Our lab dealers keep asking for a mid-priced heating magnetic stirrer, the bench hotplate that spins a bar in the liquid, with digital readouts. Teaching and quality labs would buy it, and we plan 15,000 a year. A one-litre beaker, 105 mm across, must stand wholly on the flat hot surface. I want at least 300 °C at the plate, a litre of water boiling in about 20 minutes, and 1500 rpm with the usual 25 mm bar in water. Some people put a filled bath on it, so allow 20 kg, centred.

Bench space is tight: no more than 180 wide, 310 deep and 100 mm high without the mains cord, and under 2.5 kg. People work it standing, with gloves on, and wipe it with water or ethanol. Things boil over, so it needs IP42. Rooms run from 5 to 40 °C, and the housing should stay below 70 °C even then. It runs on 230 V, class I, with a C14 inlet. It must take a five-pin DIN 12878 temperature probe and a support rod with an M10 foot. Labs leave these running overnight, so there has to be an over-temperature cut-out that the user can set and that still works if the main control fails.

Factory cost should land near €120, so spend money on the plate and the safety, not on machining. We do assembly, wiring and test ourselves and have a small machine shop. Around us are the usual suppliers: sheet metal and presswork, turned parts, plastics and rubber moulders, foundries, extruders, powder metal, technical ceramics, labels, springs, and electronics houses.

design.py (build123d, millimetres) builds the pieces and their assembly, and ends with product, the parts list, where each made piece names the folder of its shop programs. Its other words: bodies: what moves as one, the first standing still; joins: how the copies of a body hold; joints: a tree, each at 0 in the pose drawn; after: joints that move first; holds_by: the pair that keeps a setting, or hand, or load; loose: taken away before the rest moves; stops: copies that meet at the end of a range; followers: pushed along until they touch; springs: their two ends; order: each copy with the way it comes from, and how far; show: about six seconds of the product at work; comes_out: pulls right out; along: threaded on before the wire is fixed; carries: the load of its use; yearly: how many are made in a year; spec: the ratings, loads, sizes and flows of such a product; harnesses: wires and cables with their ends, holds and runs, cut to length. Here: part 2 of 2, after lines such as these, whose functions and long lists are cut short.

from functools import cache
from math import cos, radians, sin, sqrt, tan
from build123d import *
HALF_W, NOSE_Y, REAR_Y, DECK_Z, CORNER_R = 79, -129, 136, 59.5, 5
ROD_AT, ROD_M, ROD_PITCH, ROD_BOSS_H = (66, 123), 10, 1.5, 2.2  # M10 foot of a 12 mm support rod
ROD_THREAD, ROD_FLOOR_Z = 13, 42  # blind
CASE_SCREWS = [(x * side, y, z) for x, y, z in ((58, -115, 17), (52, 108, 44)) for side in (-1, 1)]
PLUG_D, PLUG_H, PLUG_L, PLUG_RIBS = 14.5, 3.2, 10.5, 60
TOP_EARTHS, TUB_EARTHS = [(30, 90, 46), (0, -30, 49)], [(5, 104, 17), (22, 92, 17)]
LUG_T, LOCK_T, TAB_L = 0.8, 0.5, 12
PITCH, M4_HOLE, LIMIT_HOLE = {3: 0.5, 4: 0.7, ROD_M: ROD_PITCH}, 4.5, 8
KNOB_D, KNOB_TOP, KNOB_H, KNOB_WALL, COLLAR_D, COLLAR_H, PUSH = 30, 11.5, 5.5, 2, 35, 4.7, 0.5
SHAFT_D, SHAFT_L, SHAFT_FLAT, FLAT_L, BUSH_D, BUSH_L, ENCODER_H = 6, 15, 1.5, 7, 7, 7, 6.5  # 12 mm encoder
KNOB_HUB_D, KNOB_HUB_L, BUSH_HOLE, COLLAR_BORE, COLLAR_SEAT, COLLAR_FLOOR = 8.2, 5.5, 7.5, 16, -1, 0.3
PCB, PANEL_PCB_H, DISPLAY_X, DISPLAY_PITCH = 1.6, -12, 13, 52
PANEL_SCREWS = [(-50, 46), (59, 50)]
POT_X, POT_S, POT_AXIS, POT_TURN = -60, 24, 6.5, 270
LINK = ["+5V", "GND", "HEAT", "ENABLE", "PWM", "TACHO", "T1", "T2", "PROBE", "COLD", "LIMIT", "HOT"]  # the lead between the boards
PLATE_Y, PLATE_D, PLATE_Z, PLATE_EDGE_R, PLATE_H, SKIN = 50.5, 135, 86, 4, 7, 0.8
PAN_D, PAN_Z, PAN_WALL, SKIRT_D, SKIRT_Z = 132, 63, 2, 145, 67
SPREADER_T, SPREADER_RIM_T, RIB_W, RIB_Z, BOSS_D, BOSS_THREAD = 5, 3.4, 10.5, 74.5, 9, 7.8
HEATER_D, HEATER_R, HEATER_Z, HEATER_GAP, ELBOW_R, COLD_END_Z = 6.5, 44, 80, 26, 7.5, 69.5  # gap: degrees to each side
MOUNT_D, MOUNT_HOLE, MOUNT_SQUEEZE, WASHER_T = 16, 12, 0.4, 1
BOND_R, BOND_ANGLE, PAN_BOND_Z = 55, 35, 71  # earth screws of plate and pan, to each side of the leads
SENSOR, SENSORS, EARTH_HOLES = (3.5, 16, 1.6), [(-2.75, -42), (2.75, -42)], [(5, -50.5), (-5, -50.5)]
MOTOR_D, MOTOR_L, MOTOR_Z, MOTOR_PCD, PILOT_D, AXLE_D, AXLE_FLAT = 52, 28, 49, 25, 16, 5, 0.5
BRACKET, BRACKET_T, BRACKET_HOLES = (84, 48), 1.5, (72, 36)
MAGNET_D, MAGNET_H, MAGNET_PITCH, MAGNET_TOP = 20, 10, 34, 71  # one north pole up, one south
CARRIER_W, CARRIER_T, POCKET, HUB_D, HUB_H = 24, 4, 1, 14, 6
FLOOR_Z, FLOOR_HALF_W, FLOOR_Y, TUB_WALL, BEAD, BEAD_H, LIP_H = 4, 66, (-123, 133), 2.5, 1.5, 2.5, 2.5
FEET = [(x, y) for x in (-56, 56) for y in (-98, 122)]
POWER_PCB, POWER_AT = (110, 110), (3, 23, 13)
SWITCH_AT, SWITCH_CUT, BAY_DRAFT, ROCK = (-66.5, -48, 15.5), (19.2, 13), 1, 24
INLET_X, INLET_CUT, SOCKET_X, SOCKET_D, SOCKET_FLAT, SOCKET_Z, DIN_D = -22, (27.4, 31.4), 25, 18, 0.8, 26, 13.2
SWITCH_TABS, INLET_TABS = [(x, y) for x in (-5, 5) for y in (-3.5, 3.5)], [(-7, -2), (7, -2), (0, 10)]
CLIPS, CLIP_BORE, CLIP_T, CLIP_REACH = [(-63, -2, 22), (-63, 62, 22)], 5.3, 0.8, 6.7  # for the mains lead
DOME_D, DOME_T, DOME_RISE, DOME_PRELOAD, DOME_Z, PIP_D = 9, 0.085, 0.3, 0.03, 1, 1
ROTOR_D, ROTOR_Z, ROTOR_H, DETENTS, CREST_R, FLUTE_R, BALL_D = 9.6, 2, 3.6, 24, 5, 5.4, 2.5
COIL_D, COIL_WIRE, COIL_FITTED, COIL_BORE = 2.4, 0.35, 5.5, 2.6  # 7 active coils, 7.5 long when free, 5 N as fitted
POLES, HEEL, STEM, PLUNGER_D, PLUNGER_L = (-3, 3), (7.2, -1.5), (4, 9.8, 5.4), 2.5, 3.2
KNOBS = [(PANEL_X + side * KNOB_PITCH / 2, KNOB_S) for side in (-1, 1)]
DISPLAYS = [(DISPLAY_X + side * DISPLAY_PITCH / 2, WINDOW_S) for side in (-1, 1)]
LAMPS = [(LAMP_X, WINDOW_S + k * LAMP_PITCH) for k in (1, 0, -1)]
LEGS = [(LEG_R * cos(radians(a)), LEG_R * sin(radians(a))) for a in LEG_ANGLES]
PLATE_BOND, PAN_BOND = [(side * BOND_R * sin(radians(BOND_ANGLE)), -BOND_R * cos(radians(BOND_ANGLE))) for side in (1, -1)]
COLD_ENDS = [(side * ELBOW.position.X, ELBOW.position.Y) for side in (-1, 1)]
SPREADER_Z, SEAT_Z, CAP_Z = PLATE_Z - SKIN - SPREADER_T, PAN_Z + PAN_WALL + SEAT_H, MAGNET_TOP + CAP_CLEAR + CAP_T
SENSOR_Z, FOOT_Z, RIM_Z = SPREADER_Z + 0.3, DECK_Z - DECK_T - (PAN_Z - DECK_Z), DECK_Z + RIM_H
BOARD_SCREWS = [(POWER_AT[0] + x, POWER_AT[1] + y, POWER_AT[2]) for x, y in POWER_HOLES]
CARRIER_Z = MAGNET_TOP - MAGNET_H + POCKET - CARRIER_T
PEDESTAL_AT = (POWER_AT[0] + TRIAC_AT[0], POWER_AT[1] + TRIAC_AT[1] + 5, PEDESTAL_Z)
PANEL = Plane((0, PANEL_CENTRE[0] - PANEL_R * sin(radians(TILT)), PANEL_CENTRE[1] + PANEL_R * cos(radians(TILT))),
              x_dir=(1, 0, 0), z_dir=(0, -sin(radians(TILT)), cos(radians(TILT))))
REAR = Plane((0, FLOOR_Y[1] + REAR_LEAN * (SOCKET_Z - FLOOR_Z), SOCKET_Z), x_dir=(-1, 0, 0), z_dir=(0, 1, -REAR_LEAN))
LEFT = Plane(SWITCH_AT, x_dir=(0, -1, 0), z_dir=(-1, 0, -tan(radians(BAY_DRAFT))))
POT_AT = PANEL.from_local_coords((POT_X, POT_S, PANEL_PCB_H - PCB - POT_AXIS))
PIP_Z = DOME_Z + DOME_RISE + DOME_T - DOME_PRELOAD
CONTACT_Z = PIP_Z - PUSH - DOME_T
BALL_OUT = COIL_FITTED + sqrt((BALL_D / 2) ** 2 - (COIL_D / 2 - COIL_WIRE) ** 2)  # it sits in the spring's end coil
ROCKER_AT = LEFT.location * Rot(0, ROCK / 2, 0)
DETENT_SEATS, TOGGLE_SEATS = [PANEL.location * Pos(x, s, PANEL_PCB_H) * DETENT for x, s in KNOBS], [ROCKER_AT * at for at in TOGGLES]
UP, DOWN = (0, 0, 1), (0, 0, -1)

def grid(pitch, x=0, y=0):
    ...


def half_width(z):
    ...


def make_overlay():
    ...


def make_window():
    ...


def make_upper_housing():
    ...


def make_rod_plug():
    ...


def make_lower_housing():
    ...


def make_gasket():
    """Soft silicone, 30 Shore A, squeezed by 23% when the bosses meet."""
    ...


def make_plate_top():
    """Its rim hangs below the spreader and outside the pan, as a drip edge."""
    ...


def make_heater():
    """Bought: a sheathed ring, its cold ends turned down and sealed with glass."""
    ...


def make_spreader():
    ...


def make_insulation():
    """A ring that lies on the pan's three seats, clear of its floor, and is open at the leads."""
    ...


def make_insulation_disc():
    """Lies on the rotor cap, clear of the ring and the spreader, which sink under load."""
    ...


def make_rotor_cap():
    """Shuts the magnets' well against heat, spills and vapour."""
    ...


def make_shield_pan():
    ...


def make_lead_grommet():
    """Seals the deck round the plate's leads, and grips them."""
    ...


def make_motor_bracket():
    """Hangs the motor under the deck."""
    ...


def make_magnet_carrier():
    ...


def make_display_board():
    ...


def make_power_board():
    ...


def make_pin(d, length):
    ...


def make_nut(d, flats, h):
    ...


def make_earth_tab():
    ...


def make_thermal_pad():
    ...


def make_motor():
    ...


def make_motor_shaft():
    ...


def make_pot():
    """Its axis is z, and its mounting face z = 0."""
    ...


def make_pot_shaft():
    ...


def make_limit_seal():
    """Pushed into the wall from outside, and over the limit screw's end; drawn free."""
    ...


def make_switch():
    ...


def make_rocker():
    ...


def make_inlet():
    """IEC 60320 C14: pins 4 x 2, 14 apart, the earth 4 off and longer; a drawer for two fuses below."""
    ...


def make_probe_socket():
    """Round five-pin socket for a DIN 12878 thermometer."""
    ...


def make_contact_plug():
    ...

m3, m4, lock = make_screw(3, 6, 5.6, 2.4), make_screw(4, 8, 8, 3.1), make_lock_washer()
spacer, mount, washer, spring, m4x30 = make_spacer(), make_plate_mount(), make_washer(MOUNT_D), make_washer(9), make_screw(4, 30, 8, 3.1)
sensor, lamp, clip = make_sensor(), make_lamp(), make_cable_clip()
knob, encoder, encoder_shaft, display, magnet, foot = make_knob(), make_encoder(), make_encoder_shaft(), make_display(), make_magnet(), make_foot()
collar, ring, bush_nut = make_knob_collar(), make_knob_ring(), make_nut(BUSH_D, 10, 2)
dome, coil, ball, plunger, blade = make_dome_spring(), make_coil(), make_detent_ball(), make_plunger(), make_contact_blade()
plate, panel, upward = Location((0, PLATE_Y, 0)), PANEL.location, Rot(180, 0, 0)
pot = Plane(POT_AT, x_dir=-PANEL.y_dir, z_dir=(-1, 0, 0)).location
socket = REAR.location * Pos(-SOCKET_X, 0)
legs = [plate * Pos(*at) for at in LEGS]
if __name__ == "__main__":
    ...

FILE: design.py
    earths = [*[Pos(*at) for at in TUB_EARTHS], *[Pos(*at) * upward for at in TOP_EARTHS],
              plate * Pos(*PLATE_BOND, RIB_Z) * upward, plate * Pos(*PAN_BOND, PAN_BOND_Z)]
    assembly = Compound(children=[
        Location() * make_lower_housing(),  # Lower housing-1
        Location() * make_upper_housing(),  # Upper housing-1
        Location() * make_gasket(),  # Gasket-1
        *[Pos(x, y, z - BEAD_H) * upward * m4 for x, y, z in CASE_SCREWS],  # Housing screw
        *[Pos(x, y, FLOOR_Z) * foot for x, y in FEET],  # Foot
        Pos(*ROD_AT, DECK_Z + ROD_BOSS_H) * make_rod_plug(),  # Rod plug-1
        plate * make_plate_top(),  # Plate top-1
        plate * make_spreader(),  # Spreader-1
        plate * make_heater(),  # Heater-1
        *[plate * Pos(*at, SENSOR_Z) * sensor for at in SENSORS],  # Sensor
        plate * Pos(0, 0, SEAT_Z) * make_insulation(),  # Insulation-1
        plate * make_shield_pan(),  # Shield pan-1
        plate * make_rotor_cap(),  # Rotor cap-1
        plate * Pos(0, 0, CAP_Z) * make_insulation_disc(),  # Insulation disc-1
        plate * make_lead_grommet(),  # Lead grommet-1
        *[at * spacer for at in legs],  # Spacer
        *[at * mount for at in legs],  # Plate mount
        *[at * Pos(0, 0, FOOT_Z - WASHER_T) * washer for at in legs],  # Mount washer
        *[at * Pos(0, 0, FOOT_Z - 2 * WASHER_T) * spring for at in legs],  # Spring washer
        *[at * Pos(0, 0, FOOT_Z - 2 * WASHER_T) * upward * m4x30 for at in legs],  # Plate screw
        *[at * lock for at in earths],  # Lock washer
        earths[1] * Pos(0, 0, LOCK_T) * make_earth_tab(),  # Earth tab-1
        *[at * Pos(0, 0, LOCK_T + lugs * LUG_T) * m4 for at, lugs in zip(earths, (1, 1, 1, 2, 1, 1))],  # Earth screw
        plate * Pos(0, 0, MOTOR_Z) * make_motor(),  # Motor-1
        plate * Pos(0, 0, MOTOR_Z) * make_motor_shaft(),  # Motor shaft-1
        plate * Pos(0, 0, MOTOR_Z) * make_motor_bracket(),  # Motor bracket-1
        *[plate * Pos(x, y, MOTOR_Z + BRACKET_T) * m3 for x, y in grid((MOTOR_PCD / sqrt(2),) * 2)],  # Motor screw
        *[plate * Pos(x, y, MOTOR_Z) * upward * m3 for x, y in grid(BRACKET_HOLES)],  # Bracket screw
        plate * Pos(0, 0, CARRIER_Z) * make_magnet_carrier(),  # Magnet carrier-1
        plate * Pos(0, AXLE_D / 2 - AXLE_FLAT + 5, CARRIER_Z - HUB_H / 2) * Rot(-90, 0, 0) * make_pin(3, 5),  # Set screw-1
        *[plate * Pos(side * MAGNET_PITCH / 2, 0, MAGNET_TOP - MAGNET_H) * magnet for side in (-1, 1)],  # Magnet
        panel * make_overlay(),  # Overlay-1
        panel * make_window(),  # Window-1
        panel * Pos(0, 0, PANEL_PCB_H - PCB) * make_display_board(),  # Display board-1
        *[panel * Pos(x, s, PANEL_PCB_H - PCB) * upward * m3 for x, s in PANEL_SCREWS],  # Panel screw
        *[panel * Pos(x, s, PANEL_PCB_H) * display for x, s in DISPLAYS],  # Display
        *[panel * Pos(x, s, PANEL_PCB_H) * lamp for x, s in LAMPS],  # Lamp
        *[panel * Pos(x, s, PANEL_PCB_H) * encoder for x, s in KNOBS],  # Encoder
        *[panel * Pos(x, s, PANEL_PCB_H) * encoder_shaft for x, s in KNOBS],  # Encoder shaft
        *[panel * Pos(x, s, PANEL_PCB_H + DOME_Z) * dome for x, s in KNOBS],  # Dome spring
        *[at * coil for at in DETENT_SEATS],  # Detent spring
        *[at * Pos(0, 0, BALL_OUT) * ball for at in DETENT_SEATS],  # Detent ball
        *[panel * Pos(x, s) * collar for x, s in KNOBS],  # Knob collar
        *[panel * Pos(x, s, COLLAR_SEAT) * bush_nut for x, s in KNOBS],  # Encoder nut
        *[panel * Pos(x, s, KNOB_TOP - KNOB_H) * knob for x, s in KNOBS],  # Knob
        *[panel * Pos(x, s, KNOB_TOP - KNOB_WALL - KNOB_HUB_L + 0.3) * ring for x, s in KNOBS],  # Knob ring
        pot * make_pot(),  # Limit potentiometer-1
        pot * make_pot_shaft(),  # Limit screw-1
        pot * Pos(0, 0, half_width(POT_AT.Z - LIMIT_HOLE / 2) + POT_X) * make_limit_seal(),  # Limit seal-1
        Pos(*PEDESTAL_AT) * make_thermal_pad(),  # Thermal pad-1
        Pos(*POWER_AT) * make_power_board(),  # Power board-1
        *[Pos(x, y, z + PCB) * m3 for x, y, z in BOARD_SCREWS],  # Board screw
        *[Pos(*at) * clip for at in CLIPS],  # Cable clip
        *[Pos(x, y, z + 2 * CLIP_T) * m3 for x, y, z in CLIPS],  # Clip screw
        LEFT.location * make_switch(),  # Mains switch-1
        ROCKER_AT * make_rocker(),  # Rocker-1
        *[at * coil for at in TOGGLE_SEATS],  # Plunger spring
        *[at * Pos(0, 0, COIL_FITTED) * plunger for at in TOGGLE_SEATS],  # Plunger
        *[LEFT.location * Pos(0, y) * blade for y in POLES],  # Contact blade
        REAR.location * Pos(-INLET_X, 0) * make_inlet(),  # Mains inlet-1
        socket * make_probe_socket(),  # Probe socket-1
        socket * Pos(0, 0, -TUB_WALL - 3.1) * make_nut(SOCKET_D, 21, 3),  # Socket nut-1
        socket * Pos(0, 0, 2) * make_contact_plug(),  # Contact plug-1
    ])


def made(name, material, finish, **more):
    return {name: {"folder": name.lower().replace(" ", "_"), "material": material, "finish": finish, **more}}


def unit(name, material, finish, grams, **more):
    return {"bought": name, "material": material, "finish": finish, "grams": grams, **more}


def copies(name, count):
    return [f"{name}-{k + 1}" for k in range(count)]


def put(names, way, travel=30, **more):
    return {"put": [names] if isinstance(names, str) else names, "from": list(way), "travel": travel, **more}


def thread(male, d, pitch, start, end):
    return {"male": male, "d": d, "pitch": pitch, "from": list(start), "to": list(end)}


def on_panel(x, s, h):
    return list(PANEL.from_local_coords((x, s, h)))


def on_switch(x, y):
    return list(LEFT.from_local_coords((x, y, -20)))


def from_seat(seat, length):
    return list((seat * Pos(0, 0, length)).position)


def on_inlet(x, y):
    return on_rear(INLET_X - x, y, -26)


def plug(ref, board="Power board-1"):
    return {"board": board, "ref": ref}


def lug(screw, boss, out, axis, layer=0):
    return {"on": screw, "by": "ring M4", "at": list(Vector(boss) + Vector(axis) * (LOCK_T + layer * LUG_T)), "out": out, "row": axis}


def on_plate(at, z):
    return [at[0], PLATE_Y + at[1], z]


def lead(copy, at):
    return {"on": copy, "by": "lead", "at": on_plate(at, COLD_END_Z), "out": DOWN, "row": [0, 1, 0], "pitch": 0.9}


def grommet(at):
    return {"by": "Lead grommet-1", "at": on_plate(at, RIM_Z), "along": UP}


def on_rear(x, up, out):
    return list(REAR.from_local_coords((-x, up, out)))


BLUE = "#3560b0"
FACING, BEHIND, REARWARD, FORWARD, LEFTWARD = map(tuple, (PANEL.z_dir, -PANEL.z_dir, REAR.z_dir, -REAR.z_dir, LEFT.z_dir))
MOTOR = "brushless motor 52 x 28, 24 V 16 W, 1700 rpm, with driver, PWM input and Hall output"
ENCODER = f"rotary encoder 12 mm, {DETENTS} detents of 15 N mm, with push switch 5 N and 6 mm flatted shaft"
POT = "sealed potentiometer 9 mm, 10k, with slotted shaft"
EARTH_WIRE = "0.75 mm2 green-yellow"
HOT_WIRE = "0.75 mm2 PTFE "  # the plate's leads are nickel-clad, in mica and glass braid for 450 C, on bare nickel lugs
SWITCH = "two-pole snap-in rocker switch 250 V 10 A, 5 N"
# What a coil spring presses on a cam: its body and copy, the body that guides it, the spring, the cam, and the spring's seat
RIDERS = [*[(f"{name} detent", f"Detent ball-{k}", f"{name} knob", f"Detent spring-{k}", f"Encoder-{k}", seat)
            for k, name, seat in zip((1, 2), ("heat", "speed"), DETENT_SEATS)],
          *[(f"plunger {k}", f"Plunger-{k}", "rocker", f"Plunger spring-{k}", f"Contact blade-{k}", seat) for k, seat in enumerate(TOGGLE_SEATS, 1)]]

product = {
    "name": "Hotplate stirrer",
    "yearly": 15000,
    "pieces": {
        **made("Upper housing", "aluminium A380", BLUE + " paint",
               threads=[thread(False, ROD_M, ROD_PITCH, (*ROD_AT, DECK_Z + ROD_BOSS_H), (*ROD_AT, DECK_Z + ROD_BOSS_H - ROD_THREAD))]),
        **made("Lower housing", "aluminium A380", "#3b3e48 paint"),
        **made("Gasket", "silicone", "black rubber"),
        **made("Rod plug", "PP", "#e4eaf2 plastic", threads=[thread(True, ROD_M, ROD_PITCH, (0, 0, 0), (0, 0, -PLUG_L))]),
        **made("Plate top", "stainless steel 304", "polished stainless steel"),  # aluminised inside, so that the melt alloys with it
        **made("Spreader", "aluminium A380", "aluminium",
               threads=[thread(False, 4, PITCH[4], (*at, RIB_Z), (*at, RIB_Z + BOSS_THREAD)) for at in [*LEGS, PLATE_BOND]]),
        **made("Insulation", "ceramic fibre board", "white felt"),
        **made("Insulation disc", "ceramic fibre board", "white felt"),
        **made("Rotor cap", "stainless steel 304", "stainless steel"),
        **made("Lead grommet", "silicone", "black rubber"),
        **made("Spacer", "ceramic steatite", "white ceramic"),
        **made("Shield pan", "aluminium A380", "#4a4c54 paint", threads=[thread(False, 4, PITCH[4], (*PAN_BOND, PAN_BOND_Z), (*PAN_BOND, PAN_Z))]),
        **made("Motor bracket", "galvanised steel DX51D", "zinc steel"),
        **made("Magnet carrier", "sintered steel", "zinc steel"),
        **made("Overlay", "polyester film", "#2f549f plastic"),
        **made("Window", "polyester film", "#200808 clear"),
        **made("Knob", "ABS", BLUE + " plastic"),
        **made("Knob collar", "ABS", BLUE + " plastic"),
        **made("Display board", "FR4", "black"),
        **made("Power board", "FR4", "green"),
        "Housing screw": {"bought": "ISO7045 M4x8"},
        "Earth screw": {"bought": "ISO7045 M4x8", "finish": "stainless steel"},
        "Plate screw": {"bought": "ISO7045 M4x30", "finish": "stainless steel"},
        "Clip screw": {"bought": "ISO7045 M3x6"},  # with a locking patch
        "Motor screw": {"bought": "ISO7045 M3x6"},  # with a locking patch
        "Bracket screw": {"bought": "ISO7045 M3x6"},  # with a locking patch
        "Panel screw": {"bought": "ISO7045 M3x6"},  # with a locking patch
        "Board screw": {"bought": "ISO7045 M3x6"},  # with a locking patch
        "Set screw": {"bought": "ISO4026 M3x5"},  # with a locking patch
        "Plate mount": unit("silicone grommet 7.8 x 12 x 16 for a 3 mm panel, 50 Shore A, 230 C", "silicone", "black rubber", 1.5),
        "Mount washer": unit("large washer 4.3 x 16 x 1", "stainless steel 304", "stainless steel", 1.3),
        "Spring washer": unit("conical spring washer DIN 6796 4", "stainless steel 301", "stainless steel", 0.4),
        "Lock washer": unit("toothed lock washer DIN 6797 A 4.3", "stainless steel 301", "stainless steel", 0.1),
        "Earth tab": unit("earth tab 4.8 x 0.8 for M4, for a locking receptacle", "brass", "tin", 0.5),
        "Cable clip": unit("P-clip for a 5 mm cable", "PA6", "white plastic", 0.3),
        "Thermal pad": unit("soft insulating thermal pad 22 x 22 x 5, 3 W/mK, 10 kV", "silicone", "grey rubber", 7),
        "Foot": {"bought": f"FOOT 14x{FLOOR_Z}"},
        "Heater": unit("tubular heater 6.5 mm for casting in, 230 V 600 W, sealed ends with leads", "stainless steel 304", "stainless steel", 40),
        "Sensor": unit("Pt1000 temperature sensor in ceramic, 500 C, with leads", "ceramic", "white ceramic", 1),
        "Magnet": unit(f"samarium-cobalt magnet Sm2Co17 {MAGNET_D} x {MAGNET_H}, rated 350 C", "magnet SmCo", "nickel", 26),
        "Motor": unit(MOTOR, "steel", "zinc steel", 300, threads=[thread(False, 3, 0.5, (x, y, 0), (x, y, -6)) for x, y in grid((MOTOR_PCD / sqrt(2),) * 2)]),
        "Motor shaft": unit(MOTOR, "steel", "steel", 6),
        "Display": unit("four-digit red LED display 10 mm, 5 V 0.3 W", "epoxy", "black plastic", 5, inside="red plastic"),
        "Lamp": unit("red LED 3 mm", "epoxy", "red clear", 0.1),
        "Encoder": unit(ENCODER, "zinc", "zinc steel", 3, threads=[thread(True, BUSH_D, 0.75, (0, 0, ENCODER_H), (0, 0, ENCODER_H + BUSH_L))]),
        "Encoder nut": unit("panel nut M7 x 0.75", "steel", "zinc steel", 0.7, threads=[thread(False, BUSH_D, 0.75, (0, 0, 0), (0, 0, 2))]),  # set in sealant
        "Knob ring": unit("compression ring for a knob on a 6 mm flatted shaft", "spring steel", "blackened steel", 0.3),
        "Encoder shaft": unit(ENCODER, "aluminium", "aluminium", 2),
        "Dome spring": unit(ENCODER, "stainless spring steel 301", "stainless steel", 0.04, flexible=True),
        "Detent spring": unit(ENCODER, "spring steel", "steel", 0.04),
        "Detent ball": unit(ENCODER, "bearing steel 100Cr6", "steel", 0.06),
        "Limit potentiometer": unit(POT, "PBT", "green plastic", 3),
        "Limit screw": unit(POT, "aluminium", "aluminium", 2),
        "Limit seal": unit("silicone sleeve grommet, bore 5.8, for an 8 mm hole", "silicone", "black rubber", 0.3),
        "Mains switch": unit(SWITCH, "PA6", "black plastic", 4),
        "Rocker": unit(SWITCH, "PA6", "black plastic", 1),
        "Plunger spring": unit(SWITCH, "spring steel", "steel", 0.04),
        "Plunger": unit(SWITCH, "PA6", "white plastic", 0.02),
        "Contact blade": unit(SWITCH, "brass", "silver", 0.1),
        "Mains inlet": unit("snap-in mains inlet IEC 60320 C14 with two fuses T6.3 A", "PA6", "black plastic", 18),
        "Probe socket": unit("five-pin DIN panel socket", "zinc", "nickel", 12, threads=[thread(True, SOCKET_D, 0.75, (0, 0, 0), (0, 0, -9))]),
        "Socket nut": unit("panel nut M18 x 0.75", "brass", "nickel", 3, threads=[thread(False, SOCKET_D, 0.75, (0, 0, 0), (0, 0, 3))]),
        "Contact plug": unit("five-pin DIN shorting plug", "PA6", "black plastic", 6),
    },
    "bodies": {
        "frame": ["Lower housing-1"],
        "rotor": ["Motor shaft-1", "Magnet carrier-1", "Set screw-1", *copies("Magnet", 2)],
        "heat knob": ["Knob-1", "Knob ring-1", "Encoder shaft-1", "Detent spring-1"],
        "speed knob": ["Knob-2", "Knob ring-2", "Encoder shaft-2", "Detent spring-2"],
        "limit screw": ["Limit screw-1"],
        "rocker": ["Rocker-1", *copies("Plunger spring", 2)],
        **{body: [rider] for body, rider, *_ in RIDERS},
        "rod plug": ["Rod plug-1"],
        "contact plug": ["Contact plug-1"],
    },
    "joins": [
        *[["Spreader-1", name, "overmould"] for name in ("Plate top-1", "Heater-1")],
        ["Rotor cap-1", "Upper housing-1", "glue"],  # silicone sealant
        ["Insulation disc-1", "Rotor cap-1", "glue"],  # silicone for 300 C
        ["Lead grommet-1", "Upper housing-1", "press"],
        ["Overlay-1", "Upper housing-1", "glue"],
        ["Window-1", "Upper housing-1", "glue"],
        ["Mains switch-1", "Lower housing-1", "snap"],
        ["Mains inlet-1", "Lower housing-1", "snap"],
        *[[name, "Lower housing-1", "glue"] for name in copies("Foot", 4)],
        *[[name, "Magnet carrier-1", "glue"] for name in copies("Magnet", 2)],  # epoxy for 200 C, and their own pull in the pockets
        *[[name, "Display board-1", "solder"] for name in [*copies("Display", 2), *copies("Lamp", 3), *copies("Encoder", 2), "Limit potentiometer-1"]],
        *[[f"Knob-{k}", f"{name}-{k}", "press"] for k in (1, 2) for name in ("Encoder shaft", "Knob ring")],  # the ring clamps the slit hub
        *[[name, "Upper housing-1", "glue"] for name in copies("Knob collar", 2)],
        *[[name, "Spreader-1", "glue"] for name in copies("Sensor", 2)],  # ceramic cement
        ["Thermal pad-1", "Lower housing-1", "glue"],  # its own tack and a fifth of squeeze
        ["Limit seal-1", "Upper housing-1", "press"],
    ],
    "joints": [
        {"name": "stir", "type": "hinge", "on": "frame", "moves": "rotor", "at": [0, PLATE_Y, MOTOR_Z], "axis": UP},
        *[{"name": name, "type": "turn-slide", "on": "frame", "moves": f"{name} knob", "at": on_panel(x, s, 0), "axis": BEHIND,
           "range": {"slide": [0, PUSH]}, "holds_by": [f"Encoder-{k}", f"Detent ball-{k}"]} for k, name, (x, s) in zip((1, 2), ("heat", "speed"), KNOBS)],
        {"name": "limit", "type": "hinge", "on": "frame", "moves": "limit screw", "at": list(POT_AT), "axis": [1, 0, 0], "range": [-POT_TURN, 0],
         "holds_by": ["Limit potentiometer-1", "Limit screw-1"]},
        {"name": "power", "type": "hinge", "on": "frame", "moves": "rocker", "at": SWITCH_AT, "axis": list(-LEFT.y_dir), "range": [0, ROCK],
         "holds_by": ["Contact blade-1", "Plunger-1"]},
        {"name": "plug", "type": "screw", "on": "frame", "moves": "rod plug", "at": [*ROD_AT, DECK_Z], "axis": UP, "pitch": ROD_PITCH,
         "range": [0, 360 * PLUG_L / ROD_PITCH], "comes_out": True},
        {"name": "contact", "type": "slide", "on": "frame", "moves": "contact plug", "at": on_rear(SOCKET_X, 0, 0), "axis": REARWARD, "range": [0, 10], "loose": True},
        *[{"name": body, "type": "slide", "on": guide, "moves": body, "at": from_seat(seat, COIL_FITTED), "axis": list(seat.z_axis.direction),
           "range": [-0.4, 0]} for body, _, guide, _, _, seat in RIDERS],
    ],
    "stops": [{"joint": "power", "at": at, "between": ["Rocker-1", "Mains switch-1"]} for at in (0, ROCK)],
    "followers": [{"joint": body, "between": [rider, cam], "toward": 1} for body, rider, _, _, cam, _ in RIDERS],
    "springs": [
        *[{"copy": spring, "from": [guide, from_seat(seat, 0)], "to": [body, from_seat(seat, COIL_FITTED)]} for body, _, guide, spring, _, seat in RIDERS],
        *[{"copy": f"Dome spring-{k}", "from": ["frame", on_panel(x, s, PANEL_PCB_H + CONTACT_Z)], "to": [f"{name} knob", on_panel(x, s, PANEL_PCB_H + PIP_Z)]}
          for k, name, (x, s) in zip((1, 2), ("heat", "speed"), KNOBS)],
    ],
    "order": [
        put("Lower housing-1", UP),
        put(copies("Foot", 4), DOWN),
        put(["Mains switch-1", "Rocker-1", *copies("Plunger spring", 2), *copies("Plunger", 2), *copies("Contact blade", 2)], LEFTWARD),
        put(["Mains inlet-1", "Probe socket-1"], REARWARD),
        put("Socket nut-1", FORWARD, 12),
        put("Thermal pad-1", UP, 50),
        put("Power board-1", UP, 50),
        put(copies("Board screw", 5), UP, 50),
        put(copies("Cable clip", 2), UP, 50),
        put(copies("Clip screw", 2), UP, 50),
        put(["Lock washer-1", "Lock washer-2"], UP, 50),
        put("Earth tab-1", UP, 50),
        put(["Earth screw-1", "Earth screw-2"], UP, 50),
        put("Gasket-1", UP, 50),
        {"group": "pan", "steps": [
            put("Shield pan-1", UP),
            put("Lock washer-6", UP),
            put("Earth screw-6", UP),
            put("Insulation-1", UP),
            put(copies("Spacer", 3), UP)]},
        {"group": "plate", "steps": [
            put("Plate top-1", UP),
            put("Heater-1", DOWN),
            put("Spreader-1", DOWN),
            put(copies("Sensor", 2), DOWN),
            put("Lock washer-5", DOWN),
            put("Earth screw-5", DOWN)]},
        {"group": "carrier", "steps": [put("Magnet carrier-1", UP), put(copies("Magnet", 2), UP)]},
        {"group": "drive", "steps": [
            put(["Motor-1", "Motor shaft-1"], UP),
            put("Motor bracket-1", UP),
            put(copies("Motor screw", 4), UP),
            put("@carrier", UP),
            put("Set screw-1", (0, 1, 0))]},
        {"group": "panel", "steps": [
            put("Display board-1", FACING),
            put(copies("Display", 2) + copies("Lamp", 3), FACING),
            *[put([f"{name}-{k}" for name in ("Encoder", "Encoder shaft", "Dome spring", "Detent spring", "Detent ball")], FACING) for k in (1, 2)],
            put(["Limit potentiometer-1", "Limit screw-1"], BEHIND)]},
        *[{"group": f"knob {k}", "steps": [put(f"Knob-{k}", FACING), put(f"Knob ring-{k}", BEHIND)]} for k in (1, 2)],
        {"group": "top", "steps": [
            put("Upper housing-1", UP),
            put("Window-1", FACING),
            put("Overlay-1", FACING),
            put(copies("Plate mount", 3) + ["Rotor cap-1", "Lead grommet-1"], UP),
            put("Insulation disc-1", UP),
            put("@pan", UP, 50),
            put("@plate", UP, 50),
            put(copies("Mount washer", 3), DOWN),
            put(copies("Spring washer", 3), DOWN),
            put(copies("Plate screw", 3), DOWN, 40),
            put("@drive", DOWN, 70),
            put(copies("Bracket screw", 4), DOWN),
            put("@panel", BEHIND, 50),
            put(copies("Panel screw", 2), BEHIND),
            put("Limit seal-1", (-1, 0, 0)),
            put(copies("Encoder nut", 2), FACING),
            put(copies("Knob collar", 2), FACING),
            *[put(f"@knob {k}", FACING) for k in (1, 2)],
            put(["Lock washer-3", "Lock washer-4"], DOWN),
            put(["Earth screw-3", "Earth screw-4"], DOWN)]},
        put("@top", UP, 60),
        put(copies("Housing screw", 4), DOWN, 60),
        put("Rod plug-1", UP),
        put("Contact plug-1", REARWARD),
    ],
    "harnesses": [
        {"name": "Mains", "after": "Clip screw-1",
         "ends": {"inlet": {"on": "Mains inlet-1", "by": "spade 4.8", "at": on_inlet(0, INLET_TABS[0][1]), "out": FORWARD,
                            "pins": {"L": on_inlet(*INLET_TABS[0]), "N": on_inlet(*INLET_TABS[1])}},
                  "switch": {"on": "Mains switch-1", "by": "spade 4.8", "at": on_switch(SWITCH_TABS[0][0], 0), "out": [1, 0, 0],
                             "pins": {"L": on_switch(*SWITCH_TABS[0]), "N": on_switch(*SWITCH_TABS[1])}}},
         "holds": {name: {"by": f"Cable clip-{k}", "at": [x + CLIP_REACH, y, z + CLIP_BORE / 2 + CLIP_T], "along": [0, 1, 0]}
                   for k, name, (x, y, z) in zip((1, 2), ("front", "rear"), CLIPS)},
         "runs": [{"via": ["inlet", 54, "rear", 65, "front", 66, "switch"], "cover": "sleeve"}],
         "wires": [["L_IN", "inlet.L", "switch.L", "0.75 mm2 brown", 2.8], ["N_IN", "inlet.N", "switch.N", "0.75 mm2 blue", 2.8]]},
        {"name": "Switched mains", "after": "Board screw-1",
         "ends": {"switch": {"on": "Mains switch-1", "by": "spade 4.8", "at": on_switch(SWITCH_TABS[2][0], 0), "out": [1, 0, 0],
                             "pins": {"L": on_switch(*SWITCH_TABS[2]), "N": on_switch(*SWITCH_TABS[3])}},
                  "board": plug("J1")},
         "runs": [["switch", 85, "board"]],
         "wires": [["L", "switch.L", "board.1", "0.75 mm2 brown", 2.8], ["N", "switch.N", "board.2", "0.75 mm2 blue", 2.8]]},
        {"name": "Probe", "after": "Board screw-1",
         "ends": {"socket": {"on": "Probe socket-1", "by": "solder", "at": on_rear(SOCKET_X, 0, -13), "out": FORWARD, "row": [1, 0, 0], "pitch": 2.5},
                  "board": plug("J6")},
         "runs": [["socket", 68, "board"]],
         "wires": [[net, f"socket.{k}", f"board.{k}", "AWG24 " + colour, 0.02]
                   for k, (net, colour) in enumerate((("+12V", "red"), ("LOOP", "orange"), ("PT", "white"), ("GND", "black")), 1)]},
        {"name": "Earth", "after": "Earth screw-1",
         "ends": {"inlet": {"on": "Mains inlet-1", "by": "spade 4.8", "at": on_inlet(*INLET_TABS[2]), "out": FORWARD},
                  "tub": lug("Earth screw-1", TUB_EARTHS[0], [-0.4, -0.9, 0], UP)},
         "runs": [["inlet", 55, "tub"]],
         "wires": [["PE", "inlet.1", "tub.1", EARTH_WIRE]]},
        # The five leads between the halves let the top lie on its plate, to the right of the tub
        {"name": "Top earth", "after": "Earth screw-3",
         "ends": {"top": lug("Earth screw-3", TOP_EARTHS[0], [1, 0, 0], DOWN),
                  "tub": {"on": "Earth tab-1", "by": "spade 4.8", "at": list(Vector(TUB_EARTHS[1]) + (TAB_L, 0, LOCK_T + LUG_T / 2)), "out": [1, 0, 0]}},
         "runs": [["top", 130, [62, 78, 43], [63, 52, 32], [62, 78, 22], "tub"]],
         "wires": [["PE", "top.1", "tub.1", EARTH_WIRE]]},

        *[{"name": name, "after": "Earth screw-4",
           "ends": {"hot": lug(screw, on_plate(at, z), [-side * cos(radians(BOND_ANGLE)), -sin(radians(BOND_ANGLE)), 0], axis) | {"after": screw},
                    "top": lug("Earth screw-4", TOP_EARTHS[1], [side * 0.4, 0.9, 0], DOWN, layer) | {"fitted_in_place": True}},
           "holds": {"deck": grommet(EARTH_HOLES[layer])},
           "runs": [["hot", 24, "deck", 32, "top"]],
           "wires": [["PE", "hot.1", "top.1", HOT_WIRE + "green-yellow"]]}
          for name, screw, at, z, side, axis, layer in (("Plate earth", "Earth screw-5", PLATE_BOND, RIB_Z, 1, DOWN, 0),
                                                        ("Pan earth", "Earth screw-6", PAN_BOND, PAN_BOND_Z, -1, UP, 1))],
        {"name": "Heater", "after": "Earth screw-4",
         "ends": {**{f"end{k}": lead("Heater-1", at) for k, at in enumerate(COLD_ENDS, 1)},
                  "board": plug("J2") | {"keyed": "red housing", "fitted_in_place": True}},
         "holds": {**{f"deck{k}": grommet(at) for k, at in enumerate(COLD_ENDS, 1)}, "fork": {"at": [-24, 17, 44], "along": [-1, 0.4, 0]}},
         "runs": [["end1", 6, "deck1", 27, "fork"], ["end2", 6, "deck2", 50, [0, 17, 48], "fork"],
                  {"via": ["fork", 220, [-34, 40, 38], [-34, 84, 36], [-46, 96, 38], [-58, 70, 36], [-60, 30, 38], "board"], "cover": "white sleeve"}],
         "wires": [["HEATER", "end1.1", "board.1", HOT_WIRE + "brown", 2.6], ["N", "end2.1", "board.2", HOT_WIRE + "blue", 2.6]]},
        {"name": "Sensors", "after": "Earth screw-4",
         "ends": {**{f"pt{k}": lead(f"Sensor-{k}", at) for k, at in enumerate(SENSORS, 1)}, "board": plug("J3") | {"fitted_in_place": True}},
         "holds": {**{f"deck{k}": grommet(at) for k, at in enumerate(SENSORS, 1)}, "fork": {"at": [4, 7, 42], "along": [0.5, 0, -1]}},
         "runs": [*[[f"pt{k}", 6, f"deck{k}", 24, "fork"] for k in (1, 2)],
                  {"via": ["fork", 150, [22, 12, 30], [36, 36, 34], [46, 56, 38], [58, 40, 38], "board"], "cover": "sleeve"}],
         "wires": [[net, f"pt{k // 2 + 1}.{k % 2 + 1}", f"board.{k + 1}", "AWG26 PTFE white", 0.001] for k, net in enumerate(("T1", "GND", "GUARD", "GND"))]},
        {"name": "Motor", "after": "Earth screw-4",
         "ends": {"motor": {"on": "Motor-1", "by": "lead", "at": [MOTOR_D / 2, PLATE_Y, MOTOR_Z - MOTOR_L + 8], "out": [1, 0, 0], "row": [0, 1, 0], "pitch": 1.6},
                  "board": plug("J4")},
         "runs": [["motor", 135, [42, 60, 26], [52, 76, 30], [58, 56, 34], "board"]],
         "wires": [[net, f"motor.{k}", f"board.{k}", "AWG24 " + colour, amps]
                   for k, (net, colour, amps) in enumerate((("+24V", "red", 0.7), ("GND", "black", 0.7), ("PWM", "white", 0.01), ("TACHO", "yellow", 0.01)), 1)]},
        {"name": "Panel", "after": "Earth screw-4",
         "ends": {"panel": plug("J1", "Display board-1"), "board": plug("J5")},
         "runs": [["panel", 150, [50, -40, 26], [62, -30, 36], [50, -22, 46], "board"]],
         "wires": [[net, f"panel.{k}", f"board.{k}", "AWG26 " + ("red" if k == 1 else "grey"), 0.15 if k < 3 else 0.01] for k, net in enumerate(LINK, 1)]},
    ],
    "show": [
        {"move": {"power": ROCK}, "seconds": 0.4},
        {"light": True, "seconds": 0.5},
        {"move": {"heat.turn": 200}, "seconds": 1},
        {"move": {"heat.slide": PUSH}, "seconds": 0.2},
        {"move": {"heat.slide": 0}, "seconds": 0.2},
        {"move": {"speed.turn": 270}, "seconds": 1},
        {"move": {"speed.slide": PUSH}, "seconds": 0.2},
        {"move": {"speed.slide": 0}, "seconds": 0.2},
        {"move": {"stir": 2160}, "seconds": 2.5, "steady": True},
    ],
    "carries": [{"on": ["Plate top-1"], "newtons": 250}],
    "spec": {
        "size": [2 * HALF_W, None, PLATE_Z], "volts": 230, "watts": 630, "ip": 42, "rpm": 1700,
        "grams": 2000,
        "hot": {"Heater-1": 370, "Plate top-1": 340},  # the sheath at full power, as the plate nears its highest setting
        "mates": [["Upper housing-1", "M10"]],
        "wetted": ["Plate top-1"], "meets": ["water", "ethanol"], "range_c": [5, 340],  # by spills and wiping only
        "acts": [
            {"act": "lift", "mate": "bench", "grip": "Upper housing-1", "at": [HALF_W - 1, 20, 54], "by": ["weight"],
             "curve": [[0, 0], [1, 20], [100, 20]], "source": "worked"},
            {"act": "unscrew the rod plug", "joint": "plug", "from": 0, "to": 360 * PLUG_L / ROD_PITCH, "grip": "Rod plug-1",
             "at": [ROD_AT[0] + PLUG_D / 2 - 0.2, ROD_AT[1], DECK_Z + ROD_BOSS_H + PLUG_H - 0.6], "hold": "Lower housing-1",
             "by": [["Rod plug-1", "Upper housing-1"]], "curve": [[0, 80], [20, 6], [360 * PLUG_L / ROD_PITCH, 4]], "source": "estimate"},
            {"act": "pull the contact plug", "joint": "contact", "from": 0, "to": 10, "grip": "Contact plug-1", "at": on_rear(SOCKET_X, 0, 7),
             "hold": "Lower housing-1", "by": ["contact springs of the bought socket"], "curve": [[0, 15], [1, 11], [7, 9], [8.5, 0], [10, 0]], "source": "estimate"},
            {"act": "push in the mains cord", "mate": "C13 plug", "grip": "Mains inlet-1", "at": on_rear(INLET_X, 5, 2), "hold": "Lower housing-1",
             "by": ["contact springs of the bought cord"], "curve": [[0, 0], [2, 10], [5, 35], [7, 25], [16, 28], [17, 50]], "source": "estimate"},
            {"act": "switch on", "joint": "power", "from": 0, "to": ROCK, "grip": "Rocker-1", "at": list(LEFT.from_local_coords((-5, 0, 4.8))),
             "hold": "Lower housing-1", "by": [*copies("Plunger spring", 2), *[[f"Plunger-{k}", f"Contact blade-{k}"] for k in (1, 2)]],
             "curve": [[0, 5], [9, 3.5], [12, 1], [15, -1.2], [ROCK - 0.5, -2.3], [ROCK, 3]], "source": "worked"},
            {"act": "set the safety limit with a screwdriver", "joint": "limit", "from": 0, "to": -POT_TURN, "grip": "Limit screw-1",
             "at": [POT_X - SHAFT_L, POT_AT.Y, POT_AT.Z], "hold": "Lower housing-1", "by": ["grease and wiper of the bought potentiometer"],
             "curve": [[0, 12], [-5, 9], [5 - POT_TURN, 9], [-POT_TURN, 30]], "source": "estimate"},
            {"act": "set a vessel on the plate", "mate": "beaker 1000 ml", "grip": "Plate top-1", "at": [0, PLATE_Y, PLATE_Z], "hold": "Lower housing-1",
             "by": ["weight"], "curve": [[0, 13], [49, 13], [50, 0]], "source": "worked"},
            *[act for k, name, (x, s) in ((2, "speed", KNOBS[1]), (1, "heat", KNOBS[0])) for act in (
                {"act": "knob detent", "joint": f"{name}.turn", "from": 0, "to": 90, "grip": f"Knob-{k}", "at": on_panel(x + KNOB_D / 2, s, KNOB_TOP - KNOB_H / 2),
                 "hold": "Lower housing-1", "by": [f"Detent spring-{k}", [f"Detent ball-{k}", f"Encoder-{k}"]],
                 "curve": [[360 / DETENTS * (n + part), torque] for n in range(DETENTS // 4) for part, torque in ((0, 4), (0.03, 17), (0.97, -7))] + [[90, 4]],
                 "source": "worked"},
                {"act": "key press", "joint": f"{name}.slide", "from": 0, "to": PUSH, "grip": f"Knob-{k}", "at": on_panel(x, s, KNOB_TOP),
                 "hold": "Lower housing-1", "by": [f"Dome spring-{k}", [f"Detent ball-{k}", f"Encoder-{k}"]],
                 "curve": [[0, 3], [0.06, 5.3], [0.13, 6.1], [0.2, 5.7], [0.4, 2.9], [PUSH, 5.2]], "source": "worked"})],
        ],
    },
}
